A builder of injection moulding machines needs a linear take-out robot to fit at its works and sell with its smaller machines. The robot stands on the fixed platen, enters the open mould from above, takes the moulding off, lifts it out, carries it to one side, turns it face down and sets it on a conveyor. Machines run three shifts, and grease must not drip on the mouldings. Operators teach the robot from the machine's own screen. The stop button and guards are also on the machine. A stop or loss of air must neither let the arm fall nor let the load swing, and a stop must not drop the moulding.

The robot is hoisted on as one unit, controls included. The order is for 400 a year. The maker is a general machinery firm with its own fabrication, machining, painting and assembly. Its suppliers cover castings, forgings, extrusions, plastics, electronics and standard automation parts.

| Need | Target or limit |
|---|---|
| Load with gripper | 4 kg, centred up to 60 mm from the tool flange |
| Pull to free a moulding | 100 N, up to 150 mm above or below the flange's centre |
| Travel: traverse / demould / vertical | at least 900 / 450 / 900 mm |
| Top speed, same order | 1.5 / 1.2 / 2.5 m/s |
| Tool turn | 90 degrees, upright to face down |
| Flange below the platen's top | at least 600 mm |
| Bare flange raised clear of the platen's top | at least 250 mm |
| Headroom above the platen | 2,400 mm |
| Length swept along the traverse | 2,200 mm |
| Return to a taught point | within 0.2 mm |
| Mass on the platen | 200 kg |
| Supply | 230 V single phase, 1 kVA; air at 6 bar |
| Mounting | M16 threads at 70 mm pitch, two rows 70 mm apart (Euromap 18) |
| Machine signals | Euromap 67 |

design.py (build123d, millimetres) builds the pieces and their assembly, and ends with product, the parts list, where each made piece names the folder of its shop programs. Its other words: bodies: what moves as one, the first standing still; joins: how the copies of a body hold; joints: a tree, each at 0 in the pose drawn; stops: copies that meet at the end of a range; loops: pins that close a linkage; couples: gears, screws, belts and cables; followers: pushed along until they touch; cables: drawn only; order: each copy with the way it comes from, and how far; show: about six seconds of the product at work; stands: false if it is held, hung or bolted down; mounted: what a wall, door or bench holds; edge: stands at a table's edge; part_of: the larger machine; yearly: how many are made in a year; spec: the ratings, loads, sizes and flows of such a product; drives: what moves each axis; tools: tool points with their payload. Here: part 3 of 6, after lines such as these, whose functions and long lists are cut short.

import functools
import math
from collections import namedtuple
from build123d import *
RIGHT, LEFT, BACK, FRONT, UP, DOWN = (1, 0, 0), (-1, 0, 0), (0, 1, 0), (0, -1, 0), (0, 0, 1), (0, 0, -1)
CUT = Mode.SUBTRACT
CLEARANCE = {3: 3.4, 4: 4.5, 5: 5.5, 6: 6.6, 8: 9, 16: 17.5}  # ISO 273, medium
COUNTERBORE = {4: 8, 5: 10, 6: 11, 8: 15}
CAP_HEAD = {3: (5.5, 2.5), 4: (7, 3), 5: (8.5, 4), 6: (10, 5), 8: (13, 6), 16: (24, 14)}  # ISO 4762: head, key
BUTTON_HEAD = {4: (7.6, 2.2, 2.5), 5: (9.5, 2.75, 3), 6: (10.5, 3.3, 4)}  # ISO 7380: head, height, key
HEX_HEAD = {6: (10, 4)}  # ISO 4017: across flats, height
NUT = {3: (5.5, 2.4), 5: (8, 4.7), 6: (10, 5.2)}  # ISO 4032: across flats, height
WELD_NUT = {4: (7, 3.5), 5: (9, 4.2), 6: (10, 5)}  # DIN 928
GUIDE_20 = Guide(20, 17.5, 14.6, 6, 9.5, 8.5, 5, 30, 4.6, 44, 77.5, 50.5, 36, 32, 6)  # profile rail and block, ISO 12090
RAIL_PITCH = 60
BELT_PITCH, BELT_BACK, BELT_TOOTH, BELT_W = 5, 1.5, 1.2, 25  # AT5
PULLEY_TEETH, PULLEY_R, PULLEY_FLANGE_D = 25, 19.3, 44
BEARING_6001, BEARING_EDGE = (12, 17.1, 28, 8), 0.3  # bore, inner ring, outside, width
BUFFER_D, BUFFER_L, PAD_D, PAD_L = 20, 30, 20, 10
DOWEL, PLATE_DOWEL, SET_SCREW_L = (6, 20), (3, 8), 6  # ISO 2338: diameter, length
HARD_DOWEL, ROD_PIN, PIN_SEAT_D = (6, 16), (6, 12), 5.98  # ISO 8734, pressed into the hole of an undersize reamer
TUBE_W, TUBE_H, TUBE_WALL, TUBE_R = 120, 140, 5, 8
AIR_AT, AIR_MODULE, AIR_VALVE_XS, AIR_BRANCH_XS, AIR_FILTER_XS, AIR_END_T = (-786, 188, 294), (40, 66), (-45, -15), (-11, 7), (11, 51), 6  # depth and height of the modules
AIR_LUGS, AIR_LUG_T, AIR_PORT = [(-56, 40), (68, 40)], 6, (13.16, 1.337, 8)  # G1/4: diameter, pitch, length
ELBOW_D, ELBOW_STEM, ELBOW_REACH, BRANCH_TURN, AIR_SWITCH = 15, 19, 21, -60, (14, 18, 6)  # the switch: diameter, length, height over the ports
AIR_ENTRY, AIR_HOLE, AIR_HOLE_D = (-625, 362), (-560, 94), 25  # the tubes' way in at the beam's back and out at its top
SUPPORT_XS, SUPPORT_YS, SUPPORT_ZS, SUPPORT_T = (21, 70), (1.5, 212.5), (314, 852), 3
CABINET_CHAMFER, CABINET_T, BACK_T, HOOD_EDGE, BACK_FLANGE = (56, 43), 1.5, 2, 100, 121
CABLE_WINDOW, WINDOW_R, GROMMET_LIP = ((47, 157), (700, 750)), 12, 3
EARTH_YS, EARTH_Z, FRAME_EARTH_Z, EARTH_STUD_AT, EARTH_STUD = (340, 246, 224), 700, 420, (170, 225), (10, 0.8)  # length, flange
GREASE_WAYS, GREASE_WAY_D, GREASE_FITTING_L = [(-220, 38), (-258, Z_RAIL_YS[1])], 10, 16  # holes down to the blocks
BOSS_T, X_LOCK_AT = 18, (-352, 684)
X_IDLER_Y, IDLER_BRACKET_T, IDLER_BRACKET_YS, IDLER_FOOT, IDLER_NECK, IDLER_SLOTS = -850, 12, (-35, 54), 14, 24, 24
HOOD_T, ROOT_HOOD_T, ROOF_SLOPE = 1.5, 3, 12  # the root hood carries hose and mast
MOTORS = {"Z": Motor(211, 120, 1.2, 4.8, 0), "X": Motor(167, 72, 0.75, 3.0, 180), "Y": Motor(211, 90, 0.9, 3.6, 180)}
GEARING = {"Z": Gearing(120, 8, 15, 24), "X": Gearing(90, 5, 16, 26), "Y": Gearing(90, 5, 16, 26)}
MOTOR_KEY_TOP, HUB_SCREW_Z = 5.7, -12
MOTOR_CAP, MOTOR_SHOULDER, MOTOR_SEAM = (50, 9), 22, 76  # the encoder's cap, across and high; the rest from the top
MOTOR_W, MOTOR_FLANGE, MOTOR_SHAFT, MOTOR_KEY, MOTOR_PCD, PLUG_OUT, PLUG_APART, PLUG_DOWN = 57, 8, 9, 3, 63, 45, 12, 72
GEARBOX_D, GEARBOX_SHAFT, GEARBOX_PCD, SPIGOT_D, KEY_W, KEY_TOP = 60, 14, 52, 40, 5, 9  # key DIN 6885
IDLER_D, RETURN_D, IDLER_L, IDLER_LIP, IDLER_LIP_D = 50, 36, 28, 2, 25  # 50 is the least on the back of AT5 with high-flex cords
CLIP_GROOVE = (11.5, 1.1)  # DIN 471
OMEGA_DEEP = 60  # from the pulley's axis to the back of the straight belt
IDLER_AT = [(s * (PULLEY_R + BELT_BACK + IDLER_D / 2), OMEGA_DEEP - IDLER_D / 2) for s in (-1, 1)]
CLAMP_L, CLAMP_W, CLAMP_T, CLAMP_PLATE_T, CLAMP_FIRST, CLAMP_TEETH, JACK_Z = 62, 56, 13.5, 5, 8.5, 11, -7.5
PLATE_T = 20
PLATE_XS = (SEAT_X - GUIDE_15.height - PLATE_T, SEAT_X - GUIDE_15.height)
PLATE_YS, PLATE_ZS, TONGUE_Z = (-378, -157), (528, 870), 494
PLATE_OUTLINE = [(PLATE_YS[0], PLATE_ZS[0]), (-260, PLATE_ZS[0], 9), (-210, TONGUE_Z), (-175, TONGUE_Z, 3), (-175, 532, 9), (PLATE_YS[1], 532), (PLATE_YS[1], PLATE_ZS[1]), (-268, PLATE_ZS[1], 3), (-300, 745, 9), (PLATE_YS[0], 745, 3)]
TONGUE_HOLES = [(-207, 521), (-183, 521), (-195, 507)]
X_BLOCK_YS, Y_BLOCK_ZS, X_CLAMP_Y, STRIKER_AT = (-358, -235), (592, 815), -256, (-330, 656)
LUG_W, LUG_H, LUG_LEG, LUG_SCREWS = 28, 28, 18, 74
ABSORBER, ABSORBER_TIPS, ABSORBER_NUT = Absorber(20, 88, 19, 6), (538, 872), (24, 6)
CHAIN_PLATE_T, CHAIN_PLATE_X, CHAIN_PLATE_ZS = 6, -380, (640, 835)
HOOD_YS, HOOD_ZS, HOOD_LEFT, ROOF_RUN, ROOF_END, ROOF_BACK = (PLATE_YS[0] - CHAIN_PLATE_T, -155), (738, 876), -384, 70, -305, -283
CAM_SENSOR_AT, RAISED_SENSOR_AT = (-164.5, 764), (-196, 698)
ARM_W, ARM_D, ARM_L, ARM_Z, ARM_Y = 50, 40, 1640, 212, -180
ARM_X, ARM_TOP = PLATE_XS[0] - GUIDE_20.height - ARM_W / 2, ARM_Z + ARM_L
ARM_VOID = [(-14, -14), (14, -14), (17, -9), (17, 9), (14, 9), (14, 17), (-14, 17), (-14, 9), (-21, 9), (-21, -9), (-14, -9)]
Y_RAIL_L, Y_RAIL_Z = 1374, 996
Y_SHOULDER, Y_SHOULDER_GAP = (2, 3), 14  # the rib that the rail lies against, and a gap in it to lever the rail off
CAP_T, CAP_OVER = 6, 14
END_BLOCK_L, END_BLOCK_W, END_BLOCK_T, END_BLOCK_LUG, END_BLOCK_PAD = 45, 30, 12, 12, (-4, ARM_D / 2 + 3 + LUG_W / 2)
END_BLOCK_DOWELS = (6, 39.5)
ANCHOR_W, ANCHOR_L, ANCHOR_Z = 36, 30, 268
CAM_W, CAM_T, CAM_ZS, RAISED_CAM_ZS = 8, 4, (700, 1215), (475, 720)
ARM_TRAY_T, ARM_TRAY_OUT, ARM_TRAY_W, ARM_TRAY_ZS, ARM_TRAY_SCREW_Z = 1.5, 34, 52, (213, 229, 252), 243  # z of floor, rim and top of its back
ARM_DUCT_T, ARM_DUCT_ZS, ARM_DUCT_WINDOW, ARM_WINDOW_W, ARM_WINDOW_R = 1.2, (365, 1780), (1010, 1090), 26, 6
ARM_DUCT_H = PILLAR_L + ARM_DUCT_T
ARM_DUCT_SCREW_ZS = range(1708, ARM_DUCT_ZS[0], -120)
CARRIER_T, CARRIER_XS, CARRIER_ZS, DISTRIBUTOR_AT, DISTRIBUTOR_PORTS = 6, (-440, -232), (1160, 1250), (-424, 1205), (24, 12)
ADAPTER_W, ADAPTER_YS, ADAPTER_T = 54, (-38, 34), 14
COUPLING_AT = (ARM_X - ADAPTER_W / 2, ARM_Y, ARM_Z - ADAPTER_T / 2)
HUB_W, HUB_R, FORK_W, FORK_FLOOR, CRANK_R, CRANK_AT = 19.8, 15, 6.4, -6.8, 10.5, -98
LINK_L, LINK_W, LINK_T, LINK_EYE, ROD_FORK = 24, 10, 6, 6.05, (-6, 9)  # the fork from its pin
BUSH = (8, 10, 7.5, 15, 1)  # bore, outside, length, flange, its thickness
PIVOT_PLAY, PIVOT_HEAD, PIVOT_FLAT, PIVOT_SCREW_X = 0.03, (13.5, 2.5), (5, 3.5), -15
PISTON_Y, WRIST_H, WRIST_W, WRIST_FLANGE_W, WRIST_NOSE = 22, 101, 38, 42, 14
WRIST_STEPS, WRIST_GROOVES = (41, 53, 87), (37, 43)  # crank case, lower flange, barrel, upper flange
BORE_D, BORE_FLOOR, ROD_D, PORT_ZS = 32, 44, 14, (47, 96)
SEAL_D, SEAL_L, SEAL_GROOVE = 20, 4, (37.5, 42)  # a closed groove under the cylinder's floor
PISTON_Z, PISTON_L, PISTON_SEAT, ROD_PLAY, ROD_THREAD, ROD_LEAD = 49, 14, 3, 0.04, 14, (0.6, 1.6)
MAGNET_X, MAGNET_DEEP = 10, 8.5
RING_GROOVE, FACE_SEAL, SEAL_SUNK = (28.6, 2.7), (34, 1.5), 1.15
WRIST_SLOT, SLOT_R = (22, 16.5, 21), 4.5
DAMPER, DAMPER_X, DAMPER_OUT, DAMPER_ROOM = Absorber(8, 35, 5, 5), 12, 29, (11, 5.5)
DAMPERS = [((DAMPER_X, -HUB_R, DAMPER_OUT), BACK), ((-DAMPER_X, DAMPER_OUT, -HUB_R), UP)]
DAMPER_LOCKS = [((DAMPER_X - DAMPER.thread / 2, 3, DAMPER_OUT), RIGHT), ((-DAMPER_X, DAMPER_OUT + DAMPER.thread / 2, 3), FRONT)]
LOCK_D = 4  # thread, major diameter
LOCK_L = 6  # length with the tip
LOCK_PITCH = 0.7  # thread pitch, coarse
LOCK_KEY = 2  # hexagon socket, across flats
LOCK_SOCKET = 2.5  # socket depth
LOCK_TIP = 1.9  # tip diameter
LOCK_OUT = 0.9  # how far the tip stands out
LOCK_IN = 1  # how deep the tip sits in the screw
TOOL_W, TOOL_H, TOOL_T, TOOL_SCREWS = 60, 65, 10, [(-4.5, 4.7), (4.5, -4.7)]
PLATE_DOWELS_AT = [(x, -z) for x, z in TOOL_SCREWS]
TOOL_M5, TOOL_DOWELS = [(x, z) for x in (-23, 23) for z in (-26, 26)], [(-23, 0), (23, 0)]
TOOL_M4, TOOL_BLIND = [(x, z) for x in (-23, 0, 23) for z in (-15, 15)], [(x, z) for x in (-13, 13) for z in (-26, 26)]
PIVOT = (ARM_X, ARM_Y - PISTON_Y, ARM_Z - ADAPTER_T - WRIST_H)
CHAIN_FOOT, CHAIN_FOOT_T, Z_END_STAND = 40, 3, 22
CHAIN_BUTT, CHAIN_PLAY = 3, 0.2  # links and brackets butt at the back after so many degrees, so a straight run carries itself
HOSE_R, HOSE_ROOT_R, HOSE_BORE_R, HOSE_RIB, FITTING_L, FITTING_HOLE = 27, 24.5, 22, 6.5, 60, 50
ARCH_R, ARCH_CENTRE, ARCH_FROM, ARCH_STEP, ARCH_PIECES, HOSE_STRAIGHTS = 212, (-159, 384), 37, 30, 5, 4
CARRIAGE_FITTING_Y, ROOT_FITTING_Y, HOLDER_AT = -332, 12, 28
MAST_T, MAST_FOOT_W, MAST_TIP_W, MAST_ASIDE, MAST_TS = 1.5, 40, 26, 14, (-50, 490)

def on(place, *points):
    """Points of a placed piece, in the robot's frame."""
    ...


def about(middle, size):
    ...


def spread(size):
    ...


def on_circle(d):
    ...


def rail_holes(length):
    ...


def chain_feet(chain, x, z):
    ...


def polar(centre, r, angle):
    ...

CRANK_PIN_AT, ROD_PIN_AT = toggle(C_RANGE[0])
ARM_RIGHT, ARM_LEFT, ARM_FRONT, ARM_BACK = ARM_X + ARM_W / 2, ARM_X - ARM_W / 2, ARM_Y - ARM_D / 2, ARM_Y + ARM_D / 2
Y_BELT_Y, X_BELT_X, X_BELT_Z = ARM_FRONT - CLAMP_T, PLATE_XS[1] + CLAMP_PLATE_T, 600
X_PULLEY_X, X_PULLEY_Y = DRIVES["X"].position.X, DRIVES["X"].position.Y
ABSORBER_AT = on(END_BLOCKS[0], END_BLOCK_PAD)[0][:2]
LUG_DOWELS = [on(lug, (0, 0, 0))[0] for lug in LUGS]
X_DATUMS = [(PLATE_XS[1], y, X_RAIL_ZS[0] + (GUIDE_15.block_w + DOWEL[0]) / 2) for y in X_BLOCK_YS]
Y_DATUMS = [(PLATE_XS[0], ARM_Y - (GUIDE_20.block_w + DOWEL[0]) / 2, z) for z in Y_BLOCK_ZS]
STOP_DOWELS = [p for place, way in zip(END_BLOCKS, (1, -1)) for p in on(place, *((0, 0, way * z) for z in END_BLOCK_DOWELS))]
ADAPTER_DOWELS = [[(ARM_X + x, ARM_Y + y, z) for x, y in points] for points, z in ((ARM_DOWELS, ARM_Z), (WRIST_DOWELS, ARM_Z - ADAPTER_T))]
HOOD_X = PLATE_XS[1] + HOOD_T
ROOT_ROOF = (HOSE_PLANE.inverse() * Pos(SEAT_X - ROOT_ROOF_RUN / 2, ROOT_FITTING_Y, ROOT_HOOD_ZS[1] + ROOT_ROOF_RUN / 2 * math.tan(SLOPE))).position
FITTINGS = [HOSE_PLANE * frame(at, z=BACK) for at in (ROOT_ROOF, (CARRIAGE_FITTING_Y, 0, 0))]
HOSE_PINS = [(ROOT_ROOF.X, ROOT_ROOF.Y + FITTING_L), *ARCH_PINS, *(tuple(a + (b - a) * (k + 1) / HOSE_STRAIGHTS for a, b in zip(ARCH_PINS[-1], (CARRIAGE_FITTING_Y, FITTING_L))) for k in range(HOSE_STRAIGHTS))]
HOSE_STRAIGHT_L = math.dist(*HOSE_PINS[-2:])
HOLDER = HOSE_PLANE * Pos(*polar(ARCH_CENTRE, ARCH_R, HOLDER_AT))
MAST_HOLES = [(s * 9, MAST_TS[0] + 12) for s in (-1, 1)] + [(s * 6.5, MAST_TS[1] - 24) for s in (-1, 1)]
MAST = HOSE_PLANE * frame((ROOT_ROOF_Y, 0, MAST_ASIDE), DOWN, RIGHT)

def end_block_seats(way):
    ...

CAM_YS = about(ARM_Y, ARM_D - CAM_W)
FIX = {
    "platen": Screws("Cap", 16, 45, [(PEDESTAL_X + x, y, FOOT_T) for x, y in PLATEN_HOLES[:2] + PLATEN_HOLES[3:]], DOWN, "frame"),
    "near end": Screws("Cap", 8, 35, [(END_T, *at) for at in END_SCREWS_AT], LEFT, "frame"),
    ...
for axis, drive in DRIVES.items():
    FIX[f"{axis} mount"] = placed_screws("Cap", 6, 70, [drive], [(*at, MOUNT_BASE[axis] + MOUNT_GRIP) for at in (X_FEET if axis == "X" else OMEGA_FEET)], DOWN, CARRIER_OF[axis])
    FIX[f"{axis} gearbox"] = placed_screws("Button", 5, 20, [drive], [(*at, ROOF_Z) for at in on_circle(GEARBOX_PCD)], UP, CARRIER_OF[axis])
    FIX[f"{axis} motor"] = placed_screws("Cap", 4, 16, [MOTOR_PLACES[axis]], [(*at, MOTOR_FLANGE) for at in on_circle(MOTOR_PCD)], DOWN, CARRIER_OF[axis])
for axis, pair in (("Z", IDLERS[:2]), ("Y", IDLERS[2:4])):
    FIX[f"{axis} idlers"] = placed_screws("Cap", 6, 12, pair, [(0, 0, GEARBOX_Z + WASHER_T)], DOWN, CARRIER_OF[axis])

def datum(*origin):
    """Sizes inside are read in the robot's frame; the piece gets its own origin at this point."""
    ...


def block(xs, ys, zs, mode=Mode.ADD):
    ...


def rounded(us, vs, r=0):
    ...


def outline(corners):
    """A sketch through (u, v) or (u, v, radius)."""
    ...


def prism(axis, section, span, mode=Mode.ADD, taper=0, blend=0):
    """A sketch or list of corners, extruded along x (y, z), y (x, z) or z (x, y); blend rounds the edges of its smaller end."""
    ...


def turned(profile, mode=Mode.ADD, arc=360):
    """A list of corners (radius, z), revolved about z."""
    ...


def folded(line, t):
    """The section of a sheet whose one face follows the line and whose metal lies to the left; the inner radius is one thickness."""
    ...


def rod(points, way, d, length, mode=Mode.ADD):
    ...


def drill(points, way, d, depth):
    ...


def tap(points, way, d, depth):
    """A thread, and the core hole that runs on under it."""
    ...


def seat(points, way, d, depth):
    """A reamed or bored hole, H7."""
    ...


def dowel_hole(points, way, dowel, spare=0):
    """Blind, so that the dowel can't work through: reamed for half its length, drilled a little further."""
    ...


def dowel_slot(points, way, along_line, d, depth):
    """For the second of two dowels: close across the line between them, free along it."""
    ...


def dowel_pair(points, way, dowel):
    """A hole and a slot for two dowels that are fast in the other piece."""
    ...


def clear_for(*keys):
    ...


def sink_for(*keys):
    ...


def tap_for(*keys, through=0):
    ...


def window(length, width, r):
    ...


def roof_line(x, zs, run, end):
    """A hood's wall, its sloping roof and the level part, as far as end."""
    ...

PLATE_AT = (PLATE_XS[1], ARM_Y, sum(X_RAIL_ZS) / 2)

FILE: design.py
def make_carriage_plate():
    with BuildPart() as plate, datum(PLATE_AT):
        prism("x", PLATE_OUTLINE, PLATE_XS)
        sink_for("X blocks", "Y blocks", "X clamp")
        drill(FIX["X clamp shut"].seats, LEFT, CLEARANCE[8], PLATE_T)  # the heads of the clamp's own screws find these
        tap_for("Y mount", "striker", "carriage hood", through=PLATE_T)
        tap_for("lugs", through=4)
        tap_for("chain plate")
        for points, way in ((X_DATUMS, LEFT), (Y_DATUMS, RIGHT)):
            dowel_hole(points, way, DOWEL)
        seat(LUG_DOWELS, FRONT, DOWEL[0], DOWEL[1] / 2)
        drill([(PLATE_XS[0], *at) for at in TONGUE_HOLES], RIGHT, CLEARANCE[6], PLATE_T)
        drill([(PLATE_XS[0], *X_LOCK_AT)], RIGHT, CLEARANCE[8], PLATE_T)  # an M8 screw locks the carriage for transport
        drill([(PLATE_XS[0], *at) for at in (CAM_SENSOR_AT, RAISED_SENSOR_AT)], RIGHT, 8, PLATE_T)
    return plate.part


def make_stop_lug():
    """A tee on the back edge of the carriage plate; its stem holds a shock absorber."""
    x, edge, end, half = ABSORBER_AT[0] - sum(PLATE_XS) / 2, LUG_LEG / 2, (LUG_SCREWS + LUG_LEG) / 2, LUG_H / 2
    side = [(edge, end, 3), (-edge, end, 3), (-edge, half, 8.5), (x - LUG_W / 2, half, 3)]
    with BuildPart() as lug:
        prism("y", side + [(x, -z, r) for x, z, r in side[::-1]], (0, LUG_W))
        drill([(0, LUG_W, z) for z in about(0, LUG_SCREWS)], FRONT, CLEARANCE[8], LUG_W)
        dowel_hole([(0, 0, 0)], BACK, DOWEL, 0.5)
        drill([(x, LUG_W / 2, half)], DOWN, ABSORBER.thread, LUG_H)
    return lug.part


HOOD_AT = (PLATE_XS[1], HOOD_YS[0], HOOD_ZS[0])


def make_chain_plate():
    (z0, z1), x = CHAIN_PLATE_ZS, PLATE_XS[1]
    with BuildPart() as plate, datum(HOOD_AT):
        prism("y", [(x, z0, 3), (x, z1 + 5, 3), (CHAIN_PLATE_X, z1 + 5, 3), (CHAIN_PLATE_X, HOOD_ZS[0], 3), (x - 40, z0, 3)], (HOOD_YS[0], PLATE_YS[0]))
        clear_for("chain plate")
        tap_for("Y chain end", "valves", "carriage front")
    return plate.part


CARRIAGE_LINE = roof_line(HOOD_X, HOOD_ZS, ROOF_RUN, ROOF_END)


def make_carriage_hood():
    (y0, y1), (z0, z1) = HOOD_YS, HOOD_ZS
    with BuildPart() as hood, datum(HOOD_AT):
        prism("y", folded(CARRIAGE_LINE, HOOD_T), (y0, ROOF_BACK))
        prism("x", [(ROOF_BACK, z0), (y1 - 22, z0), (y1, z0 + 38), (y1, z1, 2), (ROOF_BACK + 4, z1), (ROOF_BACK + 4, z1 - 5), (ROOF_BACK, z1 - 5)], (PLATE_XS[1], HOOD_X))
        with Locations(FITTINGS[1]):
            drill([(0, 0, 0)], DOWN, FITTING_HOLE + 0.5, HOOD_T)
        drill([(HOOD_X, y, z) for y, z in ((-338, 845), (-333, 852))], LEFT, 3.5, HOOD_T)
        drill([(HOOD_X, *CAM_SENSOR_AT)], LEFT, 18, HOOD_T)
        clear_for("carriage hood")
    return hood.part


def make_carriage_hood_front():
    y, ridge = HOOD_YS[0] - HOOD_T, CARRIAGE_LINE[-1][1]
    with BuildPart() as front, datum(HOOD_AT):
        prism("z", folded([(HOOD_LEFT, ROOF_BACK), (HOOD_LEFT, y), (ROOF_END, y)], HOOD_T), (HOOD_ZS[0], ridge))
        prism("y", [(ROOF_END, HOOD_ZS[0]), *CARRIAGE_LINE], (y, HOOD_YS[0]))
        drill([(-316, y, 806), (-372, y, 806)], BACK, 4, HOOD_T)
        clear_for("carriage front")
    return front.part


# ================================================================ arm
ARM_AT = (ARM_X, ARM_Y, ARM_Z)
ARM_RIB = [(at, at + size) for at, size in zip((ARM_W / 2, GUIDE_20.rail_w / 2), Y_SHOULDER[::-1])]


def arm_section():
    with BuildSketch(mode=Mode.PRIVATE) as section:
        RectangleRounded(ARM_W, ARM_D, 1.5)
        add(outline([(*p, 1) for p in ARM_VOID]), mode=CUT)
    return section.sketch


def make_arm_profile():
    with BuildPart() as arm:
        prism("z", arm_section(), (0, ARM_L))
        for span, mode in ((Y_RAIL_L - 2, Mode.ADD), (Y_SHOULDER_GAP, CUT)):
            block(*ARM_RIB, about(Y_RAIL_Z - ARM_Z, span), mode)
        with datum(ARM_AT):
            tap_for("Y rail", "anchor", "upper block", "lower block", "cam", "raised cam", "carrier", "top cap", "adapter", "arm earth", "arm tray")
            tap([(ARM_LEFT, ARM_Y, z) for z in ARM_DUCT_SCREW_ZS], RIGHT, 4, 8)
            drill(STOP_DOWELS[::2], LEFT, HARD_DOWEL[0], HARD_DOWEL[1] / 2)
            dowel_slot(STOP_DOWELS[1::2], LEFT, UP, HARD_DOWEL[0], HARD_DOWEL[1] / 2)
            drill(ADAPTER_DOWELS[0], UP, PLATE_DOWEL[0], PLATE_DOWEL[1] / 2 + 0.5)
    return arm.part


CAP_AT = (ARM_X, ARM_Y, ARM_TOP)


def make_top_cap():
    with BuildPart() as cap, datum(CAP_AT):
        prism("z", rounded(about(ARM_X, ARM_W), (ARM_FRONT - CAP_OVER, ARM_BACK), 2), (ARM_TOP, ARM_TOP + CAP_T))
        clear_for("top cap", "Y belt end")
    return cap.part


def end_block(way):
    """Butts against the end of the arm's rail, and carries a striker pad beside the arm."""
    x, y = END_BLOCK_PAD
    back, half, r = ARM_D / 2 + 3, END_BLOCK_W / 2, PAD_D / 2
    with BuildPart() as stop:
        prism("x", [(-half, 0), (half, 0), (half, way * END_BLOCK_L, 4), (-half, way * END_BLOCK_L, 4)], (0, END_BLOCK_T))
        prism("z", [(0, 0), (END_BLOCK_T, 0), (END_BLOCK_T, back + 6, 8), (x + r, y + r, 8), (x - r, y + r, 8), (x - r, back, 2), (0, back, 3.2)], (0, way * END_BLOCK_LUG))
        drill(end_block_seats(way), LEFT, CLEARANCE[4], END_BLOCK_T)
        drill(end_block_seats(way), RIGHT, COUNTERBORE[4], END_BLOCK_T)
        dowel_hole([(0, 0, way * z) for z in END_BLOCK_DOWELS], RIGHT, (PIN_SEAT_D, HARD_DOWEL[1]))
        drill([(x, y, 0)], (0, 0, way), 6, END_BLOCK_LUG)
    return stop.part


def make_upper_end_block():
    return end_block(1)


def make_lower_end_block():
    return end_block(-1)


ANCHOR_AT = (ARM_X, ARM_FRONT, ANCHOR_Z)

def make_tension_anchor():
    with BuildPart() as anchor, datum(ANCHOR_AT):
        prism("y", rounded(about(ARM_X, ANCHOR_W), about(ANCHOR_Z, ANCHOR_L), 4), (Y_BELT_Y, ARM_FRONT))
        clear_for("anchor", "Y jack")
    return anchor.part


CAM_AT, RAISED_CAM_AT = (ARM_RIGHT, CAM_YS[1], CAM_ZS[0]), (ARM_RIGHT, CAM_YS[0], RAISED_CAM_ZS[0])


def cam(key, at, zs):
    with BuildPart() as strip, datum(at):
        block((ARM_RIGHT, ARM_RIGHT + CAM_T), about(at[1], CAM_W), zs)
        clear_for(key)
        drill(FIX[key].seats, RIGHT, 6, CAM_T)
    return strip.part


def make_cam_strip():
    """Reference cam: the carriage's sensor sees its ends at two known heights, as a check on the encoder."""
    return cam("cam", CAM_AT, CAM_ZS)


def make_raised_cam():
    """Its sensor is on only while the tool stands above the platen's top."""
    return cam("raised cam", RAISED_CAM_AT, RAISED_CAM_ZS)


ARM_DUCT_AT = (ARM_LEFT, ARM_Y, ARM_DUCT_ZS[0])


def make_arm_duct():
    x, (y0, y1) = ARM_LEFT - ARM_DUCT_H, about(ARM_Y, ARM_D - 3)
    with BuildSketch() as slots:  # for cable ties
        with Locations(*((ARM_LEFT - 7, z) for z in range(ARM_DUCT_ZS[1] - 45, ARM_DUCT_ZS[0] + 30, -RAIL_PITCH))):
            SlotOverall(43, 7, rotation=90)
    with BuildPart() as duct, datum(ARM_DUCT_AT):
        prism("z", folded([(ARM_LEFT, y1), (x, y1), (x, y0), (ARM_LEFT, y0)], ARM_DUCT_T), ARM_DUCT_ZS)
        prism("y", slots.sketch, (y0, y0 + ARM_DUCT_T), CUT)
        prism("x", rounded(about(ARM_Y, ARM_WINDOW_W), ARM_DUCT_WINDOW, ARM_WINDOW_R), (x, x + ARM_DUCT_T), CUT)
        clear_for("arm duct")
    return duct.part


ARM_TRAY_AT = (ARM_RIGHT, ARM_Y, ARM_TRAY_ZS[0])


def make_arm_tray():
    """Stays under the vertical rail and its blocks, and catches their grease."""
    (floor, rim, top), (y0, y1), t, x = ARM_TRAY_ZS, about(ARM_Y, ARM_TRAY_W), ARM_TRAY_T, ARM_RIGHT
    with BuildPart() as tray, datum(ARM_TRAY_AT):
        block((x, x + ARM_TRAY_OUT), (y0, y1), (floor, rim))
        block((x + t, x + ARM_TRAY_OUT - t), (y0 + t, y1 - t), (floor + t, rim), CUT)
        block((x, x + t), (y0, y1), (floor, top))
        clear_for("arm tray")
    return tray.part


CARRIER_AT = (CARRIER_XS[1], ARM_BACK, CARRIER_ZS[0])


def make_chain_carrier():
    with BuildPart() as carrier, datum(CARRIER_AT):
        prism("y", rounded(CARRIER_XS, CARRIER_ZS, 4), (ARM_BACK, ARM_BACK + CARRIER_T))
        clear_for("carrier")
        tap_for("Y chain root", "distributor")
    return carrier.part


def make_wrist_adapter():
    """Also the cover of the wrist's cylinder."""
    with BuildPart() as adapter, datum(ARM_AT):
        prism("z", rounded(about(ARM_X, ADAPTER_W), [ARM_Y + y for y in ADAPTER_YS], 2), (ARM_Z - ADAPTER_T, ARM_Z))
        sink_for("adapter")
        clear_for("wrist")
        dowel_pair(ADAPTER_DOWELS[0], DOWN, PLATE_DOWEL)
        dowel_hole(ADAPTER_DOWELS[1], UP, PLATE_DOWEL)
        tap([COUPLING_AT], RIGHT, 5, 6)
    return adapter.part


# ================================================================ wrist
def make_wrist_body():
    (case, flange, barrel), nose, y = WRIST_STEPS, WRIST_NOSE, PISTON_Y
    side = [(-nose, -nose, nose), (y + 16, -nose, 2), (y + 16, case, 3.2), (y + 23, case), (y + 23, flange), (y + 19, flange, 3.2), (y + 19, barrel, 3.2), (y + 30, barrel), (y + 30, WRIST_H),
            (y - 30, WRIST_H), (y - 30, barrel), (y - 19, barrel, 3.2), (y - 19, flange, 3.2), (-nose, flange)]
    slot_w, slot_y, slot_z = WRIST_SLOT
    with BuildPart() as body:
        prism("x", side, about(0, WRIST_FLANGE_W))
        for s in (-1, 1):
            for zs in ((-nose, case), (flange, barrel)):
                block((s * WRIST_W / 2, s * WRIST_FLANGE_W / 2), (-nose, y + 30), zs, CUT)
        prism("y", rounded(about(0, slot_w), (-2 * nose, slot_z), SLOT_R), (-nose, slot_y), CUT)
        for z in WRIST_GROOVES:
            block(about(0, WRIST_FLANGE_W), (-nose, 0.5 - nose), about(z, 1), CUT)
        drill([(WRIST_W / 2, 0, 0)], LEFT, PIVOT_HEAD[0] + 1, PIVOT_HEAD[1])
        seat([(WRIST_W / 2 - PIVOT_HEAD[1], 0, 0)], LEFT, BUSH[0], WRIST_W)
        drill([(PIVOT_SCREW_X, 0, 0)], FRONT, 4, nose)
        top = [(0, y, WRIST_H)]
        drill(top, DOWN, FACE_SEAL[0] + 2 * FACE_SEAL[1], SEAL_SUNK)
        seat([(0, y, WRIST_H - SEAL_SUNK)], DOWN, BORE_D, WRIST_H - SEAL_SUNK - BORE_FLOOR)
        seat([(0, y, -nose)], UP, ROD_D, WRIST_H)
        drill([(0, y, SEAL_GROOVE[0])], UP, SEAL_D, SEAL_GROOVE[1] - SEAL_GROOVE[0])
        drill([(WRIST_FLANGE_W / 2, y, z) for z in PORT_ZS], LEFT, 5, 7)
        for at, way in DAMPERS:
            drill([at], way, DAMPER_ROOM[0], DAMPER_ROOM[1] + HUB_R - nose)
            drill([at], way, DAMPER.thread, DAMPER.body + 1.5)
            drill([at], way, DAMPER.thread - 1, DAMPER.body + 3.5)
        for (at, way), reach in zip(DAMPER_LOCKS, (10, 6)):
            drill([Vector(at) + Vector(way)], -Vector(way), 4, reach + 1)
            drill([Vector(at) - Vector(way) * reach], -Vector(way), CLEARANCE[4], WRIST_W)
        with datum(PIVOT):
            tap_for("wrist", through=1)
            tap_for("switches")
            dowel_pair(ADAPTER_DOWELS[1][::-1], DOWN, PLATE_DOWEL)
    return body.part


def make_piston():
    r, (groove, wide) = BORE_D / 2 - 0.05, RING_GROOVE
    a, b = about(PISTON_L / 2, wide)
    with BuildPart() as piston:
        turned([(0, 0), (r - 0.5, 0), (r, 0.5), (r, a), (groove / 2, a), (groove / 2, b), (r, b), (r, PISTON_L - 0.5), (r - 0.5, PISTON_L), (0, PISTON_L)])
        drill([(0, 0, 0)], UP, ROD_D, PISTON_SEAT)
        drill([(0, 0, 0)], UP, CLEARANCE[6], PISTON_L)
        drill([(0, 0, PISTON_L)], DOWN, COUNTERBORE[6], 6.5)
        drill([(MAGNET_X, 0, PISTON_L)], DOWN, 6, MAGNET_DEEP)  # the switches' magnet
    return piston.part


ROD_ZS = (ROD_PIN_AT[1] + ROD_FORK[0], PISTON_Z + PISTON_SEAT)


def make_piston_rod():
    """About its axis. It goes in from below, taper first, and only its ground round meets the seal."""
    (z0, z1), r, pin = ROD_ZS, (ROD_D - ROD_PLAY) / 2, ROD_PIN_AT[1]
    with BuildPart() as shank:
        turned([(0, z0), (r - 0.5, z0), (r, z0 + 0.5), (r, z1 - ROD_LEAD[1]), (r - ROD_LEAD[0], z1), (0, z1)])
        prism("y", rounded(about(0, FORK_W), (z0 - FORK_W, pin + ROD_FORK[1]), FORK_W / 2 - 0.05), about(0, ROD_D), CUT)
        drill([(-r, 0, pin)], RIGHT, PIN_SEAT_D, ROD_D)
        tap([(0, 0, z1)], DOWN, 6, ROD_THREAD)
    return shank.part


def make_toggle_link():
    with BuildPart() as link:
        with BuildSketch(Plane.XY.offset(-LINK_T / 2)):
            with Locations((LINK_L / 2, 0)):
                SlotCenterToCenter(LINK_L, LINK_W)
        extrude(amount=LINK_T)
        drill([(x, 0, -LINK_T / 2) for x in (0, LINK_L)], UP, LINK_EYE, LINK_T)
    return link.part


def make_crank_hub():
    """Carries the tool plate on its flat; the link works in its fork."""
    r = HUB_R
    with BuildSketch() as side:
        Circle(r)
        add(outline([(0, -r), (0, r), (-r, r, 1), (-r, -r, 1)]))
    with BuildPart() as hub:
        prism("x", side.sketch, about(0, HUB_W))
        block(about(0, FORK_W), (FORK_FLOOR, r), about(0, 2 * r), CUT)
        for s in (-1, 1):
            seat([(s * HUB_W / 2, 0, 0)], (-s, 0, 0), BUSH[1], HUB_W / 2)
        drill([(-HUB_W / 2, *CRANK_PIN_AT)], RIGHT, PIN_SEAT_D, HUB_W)
        tap([(x, -r, z) for x, z in TOOL_SCREWS], BACK, 4, 5.6)
        dowel_hole([(x, -r, z) for x, z in PLATE_DOWELS_AT], BACK, PLATE_DOWEL)
    return hub.part


def make_pivot_pin():
    """Its head stops it on one side of the body, and a set screw bears on its flat in the other."""
    r, half, (head, thick), (wide, flat) = (BUSH[0] - PIVOT_PLAY) / 2, WRIST_W / 2, PIVOT_HEAD, PIVOT_FLAT
    with BuildPart() as pin:
        turned([(0, -half), (r - 0.5, -half), (r, 0.5 - half), (r, half - thick), (head / 2, half - thick), (head / 2, half - 0.5), (head / 2 - 0.5, half), (0, half)])
        block(about(0, 2 * r), (flat, r), about(PIVOT_SCREW_X, wide), CUT)
    return pin.part


def make_tool_plate():
    """The gripper's face is y = -TOOL_T."""
    with BuildPart() as plate:
        prism("y", rounded(about(0, TOOL_W), about(0, TOOL_H), 5), (-TOOL_T, 0))
        for holes, d in ((TOOL_M5, 5), (TOOL_M4, 4), (TOOL_SCREWS, CLEARANCE[4])):
            drill([(x, 0, z) for x, z in holes], FRONT, d, TOOL_T)
        tap([(x, -TOOL_T, z) for x, z in TOOL_BLIND], BACK, 4, 5.5)
        seat([(x, -TOOL_T, z) for x, z in TOOL_DOWELS], BACK, 4, TOOL_T)
        dowel_pair([(x, 0, z) for x, z in PLATE_DOWELS_AT], FRONT, PLATE_DOWEL)
        drill([(x, -5.5, z) for x, z in TOOL_SCREWS], FRONT, COUNTERBORE[4], TOOL_T)
    return plate.part


# ================================================================ bought parts
def hexagon(across, zs, mode=Mode.ADD):
    prism("z", [polar((0, 0), across / math.sqrt(3), 60 * k) for k in range(6)], zs, mode)


@functools.cache
def make_screw(name):
    kind, _, size = name.split()
    d, length = map(int, size[1:].split("x"))
    shank = [(0, -length), (d / 2 - 0.4, -length), (d / 2, 0.4 - length), (d / 2, 0)]
    with BuildPart() as screw:
        if kind == "Hex":
            across, high = HEX_HEAD[d]
            turned(shank + [(0, 0)])
            hexagon(across, (0, high))
        elif kind == "Cap":
            (head, key), high = CAP_HEAD[d], d
            turned(shank + [(head / 2, 0), (head / 2, 0.9 * d), (head / 2 - 0.1 * d, d), (0, d)])
        else:
            head, high, key = BUTTON_HEAD[d]
            turned(shank + [(head / 2, 0), (head / 2, 0.15 * high), (0.45 * head, 0.45 * high), (0.22 * head, high), (0, high)])
        if kind != "Hex":
            hexagon(key, (0.45 * high, high), CUT)
    return screw.part


def make_nut(d):
    with BuildPart() as nut:
        hexagon(NUT[d][0], (0, NUT[d][1]))
        drill([(0, 0, 0)], UP, d, NUT[d][1])
    return nut.part


def ring(inside, outside, zs):
    with BuildPart() as part:
        turned(rounded((inside / 2, outside / 2), zs))
    return part.part


def make_weld_nut(d):
    across, high = WELD_NUT[d]
    with BuildPart() as nut:
        block(about(0, across), about(0, across), (0, high))
        drill([(0, 0, 0)], UP, d, high)
    return nut.part


def make_earth_stud():
    """ISO 13918, type PT."""
    length, flange = EARTH_STUD
    with BuildPart() as stud:
        turned([(0, 0), (3.25, 0), (3.25, flange), (2.5, flange), (2.5, length), (0, length)])
    return stud.part


def make_grommet():
    """Its flange lies under z = 0, its barb catches behind the wall."""
    r, lip = AIR_HOLE_D / 2, AIR_HOLE_D / 2 + GROMMET_LIP
    with BuildPart() as grommet:
        turned([(r - 2.5, -2, 1), (lip, -2, 1), (lip, 0), (r, 0), (r, TUBE_WALL), (r + 0.8, TUBE_WALL), (r - 1, TUBE_WALL + 3), (r - 2.5, TUBE_WALL + 3)])
    return grommet.part


def make_cable_entry():
    """Fills the window of support and back plate; the cables are squeezed in its slot."""
    width, high = (b - a for a, b in CABLE_WINDOW)
    with BuildPart() as entry:
        prism("x", rounded(about(0, width), about(0, high), WINDOW_R), (-SUPPORT_T, BACK_T))
        for xs in ((-SUPPORT_T - 2, -SUPPORT_T), (BACK_T, BACK_T + 2)):
            prism("x", rounded(about(0, width + 2 * GROMMET_LIP), about(0, high + 2 * GROMMET_LIP), WINDOW_R + GROMMET_LIP), xs)
        prism("x", rounded(about(0, width - 16), about(0, 9.5), 4), (-SUPPORT_T - 2, BACK_T + 2), CUT)
    return entry.part


def make_window_grommet():
    """Lines the window of the arm's duct, whose outer face is x = 0."""
    high = ARM_DUCT_WINDOW[1] - ARM_DUCT_WINDOW[0]
    rim = lambda more: rounded(about(0, ARM_WINDOW_W + 2 * more), about(0, high + 2 * more), ARM_WINDOW_R + more)
    with BuildPart() as grommet:
        for more, xs in ((2, (-1, 0)), (0, (0, ARM_DUCT_T)), (0.8, (ARM_DUCT_T, ARM_DUCT_T + 1))):
            prism("x", rim(more), xs)
        prism("x", rim(-1), (-1, ARM_DUCT_T + 1), CUT)
    return grommet.part


def make_set_screw():
    with BuildPart() as screw:
        turned([(0, -SET_SCREW_L), (1.5, -SET_SCREW_L), (2, 0.5 - SET_SCREW_L), (2, 0), (0, 0)])
        hexagon(2, (-3, 0), CUT)
    return screw.part


def make_lock_screw():
    up = (Align.CENTER, Align.CENTER, Align.MIN)
    with BuildPart() as screw:
        with Locations((0, 0, LOCK_OUT)):
            Cylinder(LOCK_D / 2, LOCK_L - LOCK_OUT, align=up)
        chamfer(screw.edges().filter_by(GeomType.CIRCLE), 0.6 * LOCK_PITCH)
        with Locations((0, 0, LOCK_OUT)):
            Cylinder(LOCK_TIP / 2, LOCK_IN, align=up, mode=Mode.SUBTRACT)
        with BuildSketch(Plane.XY.offset(LOCK_L)):
            RegularPolygon(LOCK_KEY / 2, 6, major_radius=False)
        extrude(amount=-LOCK_SOCKET, mode=Mode.SUBTRACT)
    return screw.part


def make_lock_tip():
    with BuildPart() as tip:
        Cylinder(LOCK_TIP / 2, LOCK_OUT + LOCK_IN, align=(Align.CENTER, Align.CENTER, Align.MIN))
        chamfer(tip.edges().sort_by(Axis.Z)[0], 0.08 * LOCK_TIP)
    return tip.part


def make_dowel(d, length):
    r, edge = d / 2, d / 10
    with BuildPart() as dowel:
        turned([(0, 0), (r - edge, 0), (r, edge), (r, length - edge), (r - edge, length), (0, length)])
    return dowel.part


def make_inner_ring(size):
    r, w, edge = size[0] / 2, size[3], BEARING_EDGE
    with BuildPart() as inner:
        turned([(r, 0, edge), (size[1] / 2, 0), (size[1] / 2, w), (r, w, edge)])
    return inner.part


def make_outer_ring(size):
    inner, r, w = size[1] / 2 + 0.3, size[2] / 2, size[3]
    with BuildPart() as outer:
        turned([(inner, 0.3), (r - 2, 0.3), (r - 2, 0), (r, 0), (r, w), (r - 2, w), (r - 2, w - 0.3), (inner, w - 0.3)])
    return outer.part


def make_circlip():
    """DIN 471, for a shaft of 12."""
    with BuildPart() as clip:
        with BuildSketch():
            with Locations((0, 0.4)):
                Circle(7.15)
            with Locations((-2.8, -6.6), (2.8, -6.6)):
                Rectangle(3.2, 4.4)
            Circle(CLIP_GROOVE[0] / 2, mode=CUT)
            Rectangle(2.4, 12, align=(Align.CENTER, Align.MAX), mode=CUT)
            with Locations((-2.8, -7.2), (2.8, -7.2)):
                Circle(0.85, mode=CUT)
        extrude(amount=1)
    return clip.part


def make_bush():
    """Its flange seats on z = 0."""
    bore, outside, length, flange, t = BUSH
    with BuildPart() as bush:
        turned([(bore / 2, t), (flange / 2, t), (flange / 2, 0), (outside / 2, 0), (outside / 2, t - length + 0.6), (outside / 2 - 0.2, t - length), (bore / 2, t - length)])
    return bush.part


def make_o_ring(bore, cord):
    with BuildPart() as seal:
        Torus((bore + cord) / 2, cord / 2)
    return seal.part


def make_disc(d, t):
    with BuildPart() as disc:
        rod([(0, 0, 0)], UP, d, t)
    return disc.part


def rail_section(guide, play=0):
    w, n, h = guide.rail_w / 2 + play, guide.waist / 2 + play, guide.rail_h
    half = [(w, -play), (w, 0.45 * h), (n, 0.58 * h), (n, 0.68 * h), (w, 0.8 * h), (w, 0.95 * h + play), (w - 0.05 * h, h + play)]
    return half + [(-y, z) for y, z in half[::-1]]


def make_rail(guide, length):
    holes = [(x, 0, guide.rail_h) for x in rail_holes(length)]
    with BuildPart() as rail:
        prism("x", rail_section(guide), about(0, length))
        drill(holes, DOWN, guide.hole, guide.rail_h)
        drill(holes, DOWN, guide.head, guide.sink)
    return rail.part


def block_holes(guide):
    return [(*at, guide.height) for at in spread((guide.along, guide.across))]


def make_guide_block(guide):
    with BuildPart() as slider:
        block(about(0, guide.steel_l), about(0, guide.block_w), (guide.gap, guide.height))
        block(about(0, guide.block_l), about(0, guide.block_w - 1.2), (guide.gap, guide.height - 1.2))  # ball returns and wipers
        prism("x", rail_section(guide, 0.05), about(0, guide.block_l), CUT)
        drill(block_holes(guide), DOWN, guide.screw, guide.deep)
    return slider.part


def make_buffer():
    r = BUFFER_D / 2
    with BuildPart() as buffer:
        turned([(0, -12), (3, -12), (3, 0), (r, 0), (r, 8), (r - 2, 18), (3.5, BUFFER_L, 2), (0, BUFFER_L)])
    return buffer.part


def make_striker_pad():
    with BuildPart() as pad:
        turned([(0, -END_BLOCK_LUG), (3, -END_BLOCK_LUG), (3, 0), (PAD_D / 2, 0), (PAD_D / 2, PAD_L, 2), (0, PAD_L)])
    return pad.part


def make_absorber():
    """Its button's face is z = 0. Drawn in one piece, at rest."""
    thread, body, stroke, nose = ABSORBER
    face, r = -nose - stroke, thread / 2
    with BuildPart() as absorber:
        turned([(0, 0), (8, 0, 1), (8, -nose), (3, -nose), (3, face), (r - 1, face), (r, face - 1), (r, face - body + 1), (r - 1, face - body), (0, face - body)])
        hexagon(8, (face - body, face - body + 5), CUT)
    return absorber.part


def make_thin_nut(d, across, high):
    with BuildPart() as nut:
        hexagon(across, (0, high))
        drill([(0, 0, 0)], UP, d, high)
    return nut.part


DAMPER_ROD, DAMPER_PISTON = 2.5, (5, 3)


def make_damper():
    """The face of its hexagon nose is z = 0."""
    thread, body, stroke, nose = DAMPER
    with BuildPart() as damper:
        rod([(0, 0, -body)], UP, thread, body - nose)
        hexagon(thread - 1, (-nose, 0))
        drill([(0, 0, 0)], DOWN, DAMPER_ROD + 0.05, nose)
        drill([(0, 0, -nose)], DOWN, DAMPER_PISTON[0] + 0.05, stroke + DAMPER_PISTON[1])
    return damper.part


def make_damper_plunger():
    """At rest."""
    r, (d, high), (_, _, stroke, nose) = DAMPER_ROD / 2, DAMPER_PISTON, DAMPER
    with BuildPart() as plunger:
        turned([(0, stroke), (r, stroke, 1), (r, -nose), (d / 2, -nose), (d / 2, -nose - high), (0, -nose - high)])
    return plunger.part


def make_grease_nipple():
    """DIN 71412 B; its head leans towards +x."""
    with BuildPart() as nipple:
        turned([(0, -5.5), (3, -5.5), (3, 0), (0, 0)])
        hexagon(9, (0, 8))
        with Locations(Pos(0, 0, 5) * Rot(0, 45, 0)):
            turned([(0, 0), (3, 0), (3, 5), (2, 7), (2, 8.5), (3.25, 10), (2.2, 12.5), (0, 12.5)])
    return nipple.part


def make_grease_fitting():
    with BuildPart() as fitting:
        turned([(1.25, -6), (3, -6), (3, 0), (4.8, 0), (4.8, GREASE_FITTING_L), (2, GREASE_FITTING_L), (2, 4), (1.25, 4)])
        hexagon(10, (5, 10))
        drill([(0, 0, 4)], UP, 4, GREASE_FITTING_L)
    return fitting.part


def make_motor_housing(axis):
    """The flange lies on z = 0, with the shaft below; two angled sockets, power and feedback, open downwards."""
    length, stack, half = MOTORS[axis].length, MOTORS[axis].stack, MOTOR_W / 2
    corners, cap, corner = [(*at, MOTOR_FLANGE) for at in on_circle(MOTOR_PCD)], MOTOR_CAP[0] / 2, MOTOR_W / math.sqrt(2)
    with BuildPart() as housing:
        prism("z", window(MOTOR_W, MOTOR_W, 5), (0, length))
        turned([(0, 0), (corner, 0), (corner, length - MOTOR_SHOULDER), (cap, length - MOTOR_CAP[1]), (cap, length, 2), (0, length)], Mode.INTERSECT)
        prism("z", outline(window(2 * MOTOR_W, 2 * MOTOR_W, 0)) - outline(window(MOTOR_W - 2, MOTOR_W - 2, 4)), about(length - MOTOR_SEAM, 1.5), CUT)
        drill(corners, UP, 9, length)
        for x, y, z in corners:
            block((x, x * 2), (y - math.copysign(4.5, y), y * 2), (z, length), CUT)
            block((x - math.copysign(4.5, x), x * 2), (y, y * 2), (z, length), CUT)
        drill(corners, DOWN, CLEARANCE[4], MOTOR_FLANGE)
        rod([(0, 0, 0)], DOWN, SPIGOT_D, 2.5)
        rod([(-half + 1, s * PLUG_APART, length - 30) for s in (-1, 1)], LEFT, 17, PLUG_OUT - half)
        rod([(-PLUG_OUT, s * PLUG_APART, length - 19) for s in (-1, 1)], DOWN, 20, PLUG_DOWN - 19)
        turned([(0, -2.5), (6, -2.5), (6, 12), (24, 12), (24, stack + 36), (6, stack + 36), (6, stack + 44), (22, stack + 44), (22, length - 16), (0, length - 16)], CUT)
    return housing.part


def make_motor_stator(axis):
    stack = MOTORS[axis].stack
    with BuildPart() as stator:
        turned([(15, 14, 2), (22, 14, 2), (22, 24), (24, 24), (24, 24 + stack), (22, 24 + stack), (22, 34 + stack, 2), (15, 34 + stack, 2), (15, 24 + stack), (14, 24 + stack), (14, 24), (15, 24)])
    return stator.part


def make_motor_rotor(axis):
    length, stack = MOTORS[axis][:2]
    with BuildPart() as rotor:
        turned([(0, -20), (MOTOR_SHAFT / 2 - 0.5, -20), (MOTOR_SHAFT / 2, -19.5), (MOTOR_SHAFT / 2, -3), (5.95, -3), (5.95, 24), (13.5, 24), (13.5, 24 + stack), (5.95, 24 + stack), (5.95, length - 28), (0, length - 28)])
        block(about(0, MOTOR_KEY - 0.02), (0, MOTOR_KEY_TOP), (-18, -5))
    return rotor.part


def make_encoder():
    with BuildPart() as encoder:
        turned([(6.2, 0), (22, 0), (22, 4), (18, 4), (18, 20), (0, 20), (0, 10), (6.2, 10)])
    return encoder.part


def make_brake():
    with BuildPart() as brake:
        turned([(6.2, 0), (22, 0), (22, 20), (19, 20), (19, 26), (6.2, 26)])
    return brake.part


def make_gearbox_case(axis):
    """The output face lies on z = 0."""
    length = GEARING[axis].length
    with BuildPart() as case:
        rod([(0, 0, 0)], UP, GEARBOX_D, length - 30)
        rod([(0, 0, 0)], DOWN, SPIGOT_D - 0.02, 3)
        prism("z", rounded(about(0, MOTOR_W + 1), about(0, MOTOR_W + 1), 5), (length - 30, length))
        turned([(0, -3), (15, -3), (15, 30), (24, 30), (24, length - 40), (12, length - 40), (12, length - 3), (SPIGOT_D / 2 + 0.02, length - 3), (SPIGOT_D / 2 + 0.02, length), (0, length)], CUT)
        drill([(-GEARBOX_D, 0, length + HUB_SCREW_Z)], RIGHT, 6, 2 * GEARBOX_D)
        drill([(*at, 0) for at in on_circle(GEARBOX_PCD)], UP, 5, 10)
        drill([(*at, length) for at in on_circle(MOTOR_PCD)], DOWN, 4, 10)
    return case.part


def make_gearbox_output(axis):
    r, top = GEARBOX_SHAFT / 2 - 0.01, GEARING[axis].length - 44
    with BuildPart() as shaft:
        turned([(0, -45), (r - 0.5, -45), (r, -44.5), (r, -16), (8.5, -16), (8.5, -3), (14.95, -3), (14.95, 30.1), (23, 30.1), (23, top), (6.5, top), (6.5, top - 18), (0, top - 18)])
        block(about(0, KEY_W - 0.02), (0, KEY_TOP), (-43, -19))
    return shaft.part


def make_gearbox_input():
    """The motor's flange is z = 0."""
    with BuildPart() as sun:
        turned([(0, -60), (6, -60), (6, -40), (11.95, -40), (11.95, -4), (MOTOR_SHAFT / 2, -4), (MOTOR_SHAFT / 2, -21), (0, -21)])
        block(about(0, MOTOR_KEY), (0, MOTOR_KEY_TOP + 0.2), (-21, 0), CUT)
        drill([(0, 0, HUB_SCREW_Z)], BACK, 4, GEARBOX_D)
    return sun.part


def make_pulley():
    """About the middle of the belt; a set screw in one groove bears on the key."""
    face = BELT_W + 2
    with BuildPart() as pulley:
        with BuildSketch(Plane.XY.offset(-face / 2)):
            Circle(PULLEY_R)
            with PolarLocations(PULLEY_R, PULLEY_TEETH, start_angle=90):
                Polygon((0.3, 1.9), (-BELT_TOOTH, 1.35), (-BELT_TOOTH, -1.35), (0.3, -1.9), align=None, mode=CUT)
        extrude(amount=face)
        rod([(0, 0, face / 2), (0, 0, -face / 2 - 1.5)], UP, PULLEY_FLANGE_D, 1.5)
        rod([(0, 0, 0)], UP, 28, 15)
        drill([(0, 0, -20)], UP, GEARBOX_SHAFT, 40)
        block(about(0, KEY_W), (0, KEY_TOP + 0.3), (-20, 20), CUT)
        drill([(0, 0, 0)], BACK, 4, PULLEY_FLANGE_D)
    return pulley.part


def belt_teeth(centres):
    """The toothed face of a straight run, whose back is at 0."""
    return [(s + along, -depth) for s in centres for along, depth in ((-1.6, BELT_BACK), (-1.15, BELT_BACK + BELT_TOOTH), (1.15, BELT_BACK + BELT_TOOTH), (1.6, BELT_BACK))]


def make_open_belt(teeth):
    """Drawn straight from clamp to clamp."""
    centres = [CLAMP_FIRST + k * BELT_PITCH for k in range(teeth)]
    a, b = centres[0] - 4.5, centres[-1] + 4.5
    with BuildPart() as belt:
        prism("y", [(a, 0), (a, -BELT_BACK), *belt_teeth(centres), (b, -BELT_BACK), (b, 0)], about(0, BELT_W))
    return belt.part


def make_belt_bight():
    (u, v), r = IDLER_AT[1], IDLER_D / 2
    with BuildSketch() as bight:
        for radius, mode in ((PULLEY_R + BELT_BACK, Mode.ADD), (PULLEY_R, CUT)):
            Circle(radius, mode=mode)
            Rectangle(2 * radius, v, align=(Align.CENTER, Align.MIN), mode=mode)
        for s in (-1, 1):
            with BuildSketch(mode=Mode.PRIVATE) as turn:
                with Locations((s * u, v)):
                    Circle(r + BELT_BACK)
                    Circle(r, mode=CUT)
                Polygon((0, v), (s * (u - 3), v), (s * (u - 3), OMEGA_DEEP), (0, OMEGA_DEEP), align=None, mode=Mode.INTERSECT)
            add(turn.sketch)
    with BuildPart() as belt:
        prism("z", bight.sketch, about(0, BELT_W))
    return belt.part


def make_x_belt():
    """In the drive's frame, as a loop round pulley and idler."""
    span, r = X_PULLEY_Y - X_IDLER_Y, PULLEY_R + BELT_BACK
    first = (X_PULLEY_Y - X_CLAMP_Y + CLAMP_FIRST) % BELT_PITCH + 4 * BELT_PITCH
    run = belt_teeth([first + k * BELT_PITCH for k in range(int((span - first - 5) // BELT_PITCH))])
    with BuildSketch() as loop:
        with Locations((0, span / 2)):
            SlotCenterToCenter(span, 2 * r, rotation=90)
        Circle(PULLEY_R, mode=CUT)
        Polygon((PULLEY_R, 0), *((r + depth, s) for s, depth in run), (PULLEY_R, span - 2), (RETURN_D / 2, span), (-RETURN_D / 2, span), (-PULLEY_R, span - 2), *((-r - depth, s) for s, depth in run[::-1]), (-PULLEY_R, 0), align=None, mode=CUT)
        with Locations((0, span)):
            Circle(RETURN_D / 2, mode=CUT)
    with BuildPart() as belt:
        prism("z", loop.sketch, about(0, BELT_W))
    return belt.part


def chain_cheeks(chain, corners, eye, outer, free=None):
    """A pair of side plates with an eye at x = eye: the outer ones have the holes, the inner ones the pins."""
    r, half = chain.height / 2 - CHAIN_BUTT, chain.width / 2
    with BuildSketch(mode=Mode.PRIVATE) as cheek:
        Polygon(*corners, align=None)
        with Locations((eye, 0)):
            Circle(r)
            if outer:
                Circle(6.1, mode=CUT)
        if free is not None:
            with Locations((free, 0)):
                Circle(r + 0.3, mode=CUT)
    for s in (-1, 1):
        prism("y", cheek.sketch, (s * (half - 2.9), s * half) if outer else (s * (half - 6), s * (half - 3.1)))
        if not outer:
            rod([(eye, s * (half - 3.1), 0)], (0, s, 0), 12, 2.6)


def make_chain_link(chain):
    """From its eye at the origin to its pin at one pitch; it bends towards +z."""
    p, r, half = chain.pitch, chain.height / 2, chain.width / 2
    back, inside = r * math.tan(math.radians(CHAIN_PLAY)), r * math.tan(math.radians(40))
    with BuildPart() as link:
        chain_cheeks(chain, [(0, -r), (p - back, -r), (p, 0), (p - inside, r), (0, r)], 0, True, p)
        chain_cheeks(chain, [(p, -r), (p, r), (inside, r), (0, 0), (back, -r)], p, False, 0)
        for s in (-1, 1):
            block(about(p / 2, 8), (s * (half - 6), s * half), (-r, r))
            block(about(p / 2, 0.42 * p), about(0, chain.width - 12), (s * r, s * (r - 3)))
    return link.part


def make_chain_bracket(chain, way, foot):
    """A locking end bracket that reaches along way (x) from its pivot, with its foot at z = foot."""
    a, b = (way * x for x in about(CHAIN_FOOT, 32))
    inward = -math.copysign(1, foot)
    with BuildPart() as bracket:
        chain_cheeks(chain, [(0, inward * chain.height / 2), (0, -inward * chain.height / 2), (a, foot), (b, foot), (b, 0)], 0, way > 0)
        block((a, b), about(0, chain.width - (0 if way > 0 else 6.2)), (foot, foot + inward * CHAIN_FOOT_T))
        drill(chain_feet(chain, way * CHAIN_FOOT, foot), (0, 0, inward), CLEARANCE[5], CHAIN_FOOT_T)
        for y in range(6, chain.width // 2 - 10, 12):  # the comb that the cables are tied to
            for s in (-1, 1):
                block((b - way * 7, b), about(s * y, 5), (foot, foot + inward * CHAIN_FOOT_T), CUT)
    return bracket.part


def hose_knuckle(at, way, studs):
    for across in (Vector(way), -Vector(way)):
        rod([Vector(at) + across * (HOSE_BORE_R - (2 if studs else -0.1))], across, 4 if studs else 9, 4.2 if studs else 2.2)
        if not studs:
            drill([Vector(at)], across, 4.3, HOSE_R + 6)


def corrugated(path):
    """A length of hose along an edge; its ball nose sits in the length before it."""
    length = path.length
    start, end = Plane(path @ 0, z_dir=path % 0), length - 0.5
    count = round((end - 7) / HOSE_RIB)
    step = (end - 7) / count
    at = lambda s: Plane(path @ (s / length), x_dir=Vector(UP).cross(path % (s / length)), z_dir=path % (s / length))
    circles = lambda rows: [Face(Wire.make_circle(r, at(s))) for s, r in rows]
    outside = [(7 + (k + part) * step, r) for k in range(count) for part, r in ((0, HOSE_ROOT_R), (0.2, HOSE_R), (0.6, HOSE_R), (0.8, HOSE_ROOT_R))]
    ball = HOSE_BORE_R - 0.2
    with BuildPart(mode=Mode.PRIVATE) as hose:
        loft(circles([(5, ball - 1), *outside, (end, HOSE_ROOT_R)]), ruled=True)
        loft(circles([(5, ball - 3), *((9 + (end - 9) * k / count, HOSE_BORE_R) for k in range(count + 1))]), ruled=True, mode=CUT)
        with Locations(Location(start)):
            turned([(ball - 4, -5), *((math.sqrt(ball**2 - z * z), z) for z in (-5, -2.5, 0, 2.5, 4.5)), (ball - 1.5, 4.5), (ball - 1.5, 6), (ball - 4, 6)])
        hose_knuckle(path @ 0, UP, True)
        hose_knuckle(path @ 1, UP, False)
    return hose.part


def make_hose_bend():
    return corrugated(Edge.make_three_point_arc(*((*polar((0, ARCH_R), ARCH_R, ARCH_STEP * k / 2 - 90), 0) for k in range(3))))


def make_hose_run():
    return corrugated(Edge.make_line((0, 0, 0), (HOSE_STRAIGHT_L, 0, 0)))

def riser_path():
    """In the hose's plane, from the root hood's fitting to the start of the arch."""
    points = [(*HOSE_PINS[0], ROOT_ROOF.Z), (38, 220, ROOT_ROOF.Z / 2), *((*polar(ARCH_CENTRE, ARCH_R, a), 0) for a in (0, HOLDER_AT - 8, ARCH_FROM))]
    return Edge.make_spline([Vector(p) for p in points], [Vector(0.05, 1, 0), Vector(*polar((0, 0), 1, ARCH_FROM + 90))])


def make_hose_riser():
    return corrugated(riser_path())


def make_hose_fitting(nose):
    """Stands on the roof at z = 0, with its M50 thread below. The hose leaves the root by a socket and ends on a nose."""
    top, ball = FITTING_L - 0.5, HOSE_BORE_R - 0.2
    mouth = [(26, top - 8), (ball - 1, top - 7), (ball - 0.1, top - 2), (ball, FITTING_L), (ball - 0.6, FITTING_L + 5), (ball - 3, FITTING_L + 5)] if nose else [(30, top - 10), (HOSE_ROOT_R, top), (HOSE_BORE_R, top), (HOSE_BORE_R, top - 12), (ball - 3, top - 15)]
    with BuildPart() as fitting:
        turned([(ball - 3, -12), (FITTING_HOLE / 2, -12), (FITTING_HOLE / 2, 0), (33, 0), (33, 9), (30.5, 9), (30.5, 24), (32, 24), (32, 30), (30, 30), (30, 36), (31.5, 36), (31.5, 46), (30, 46), *mouth])
        hose_knuckle((0, 0, FITTING_L), BACK, nose)
    return fitting.part


def make_fitting_nut():
    with BuildPart() as nut:
        prism("z", [polar((0, 0), 30.5, 22.5 + 45 * k) for k in range(8)], (-7, 0))
        drill([(0, 0, 0)], DOWN, FITTING_HOLE, 12)
    return nut.part


HOLDER_SEATS = on(HOLDER.inverse() * MAST, *((*at, 0) for at in MAST_HOLES[2:]))


def make_hose_holder():
    """A hinged strap round the hose, on a block that is screwed to the mast."""
    x, y, _ = HOLDER_SEATS[0]
    with BuildPart() as holder:
        block((20, x), (y - 9, 36), about(MAST_ASIDE, MAST_TIP_W + 6))
        with Locations(Rot(0, 0, HOLDER_AT)):
            rod([(0, -17, 0)], BACK, 68, 34)
            for y in (-17, 14):  # the latch's ears
                block((-58, -30), (y, y + 3), about(0, 14))
        with Locations(Rot(0, 0, HOLDER_AT) * Rot(-90, 0, 0)):  # the hose slides in a flared eye
            turned([(0, -70), *((HOSE_R + flare, z) for flare, z in ((3, -70), (3, -17), (0.5, -5), (0.5, 5), (3, 17), (3, 40))), (0, 40)], CUT)
        drill(HOLDER_SEATS, LEFT, 4, 10)
    return holder.part


# The service unit's ports lie on x. Air comes in on the right and passes filter regulator, branch and dump valve
AIR_YS, AIR_ZS = (about(0, size) for size in AIR_MODULE)
AIR_VALVE_X, AIR_BRANCH_X, AIR_FILTER_X = (sum(xs) / 2 for xs in (AIR_VALVE_XS, AIR_BRANCH_XS, AIR_FILTER_XS))
AIR_OUTLET, AIR_EXHAUST, AIR_BRANCH_PORT = (AIR_VALVE_XS[0], 0, 0), (AIR_VALVE_X, 0, AIR_ZS[0]), (AIR_BRANCH_X, 0, AIR_ZS[0])
AIR_COIL, AIR_CLAMP_W = (22, 30, 34), AIR_BRANCH_XS[0] - AIR_VALVE_XS[1]
BOWL_PORT, SWITCH_PORT, COIL_SEAT = (AIR_FILTER_X, 0, AIR_ZS[0]), (AIR_BRANCH_X, AIR_YS[0], AIR_SWITCH[2]), (AIR_VALVE_X, 0, AIR_ZS[1])


def air_flange(x, way, mode=Mode.ADD):
    """A dovetail on a module's side; a clamp draws it against its neighbour's."""
    prism("x", window(26, 26, 0), (x, x + way * AIR_CLAMP_W / 2), mode, taper=-45)


def air_module(xs, *ways):
    prism("z", rounded(xs, AIR_YS, 3), AIR_ZS)
    for way in ways:
        air_flange(xs[way > 0], way)


def air_port(at, way):
    drill([at], way, AIR_PORT[0], AIR_PORT[2] + 2)
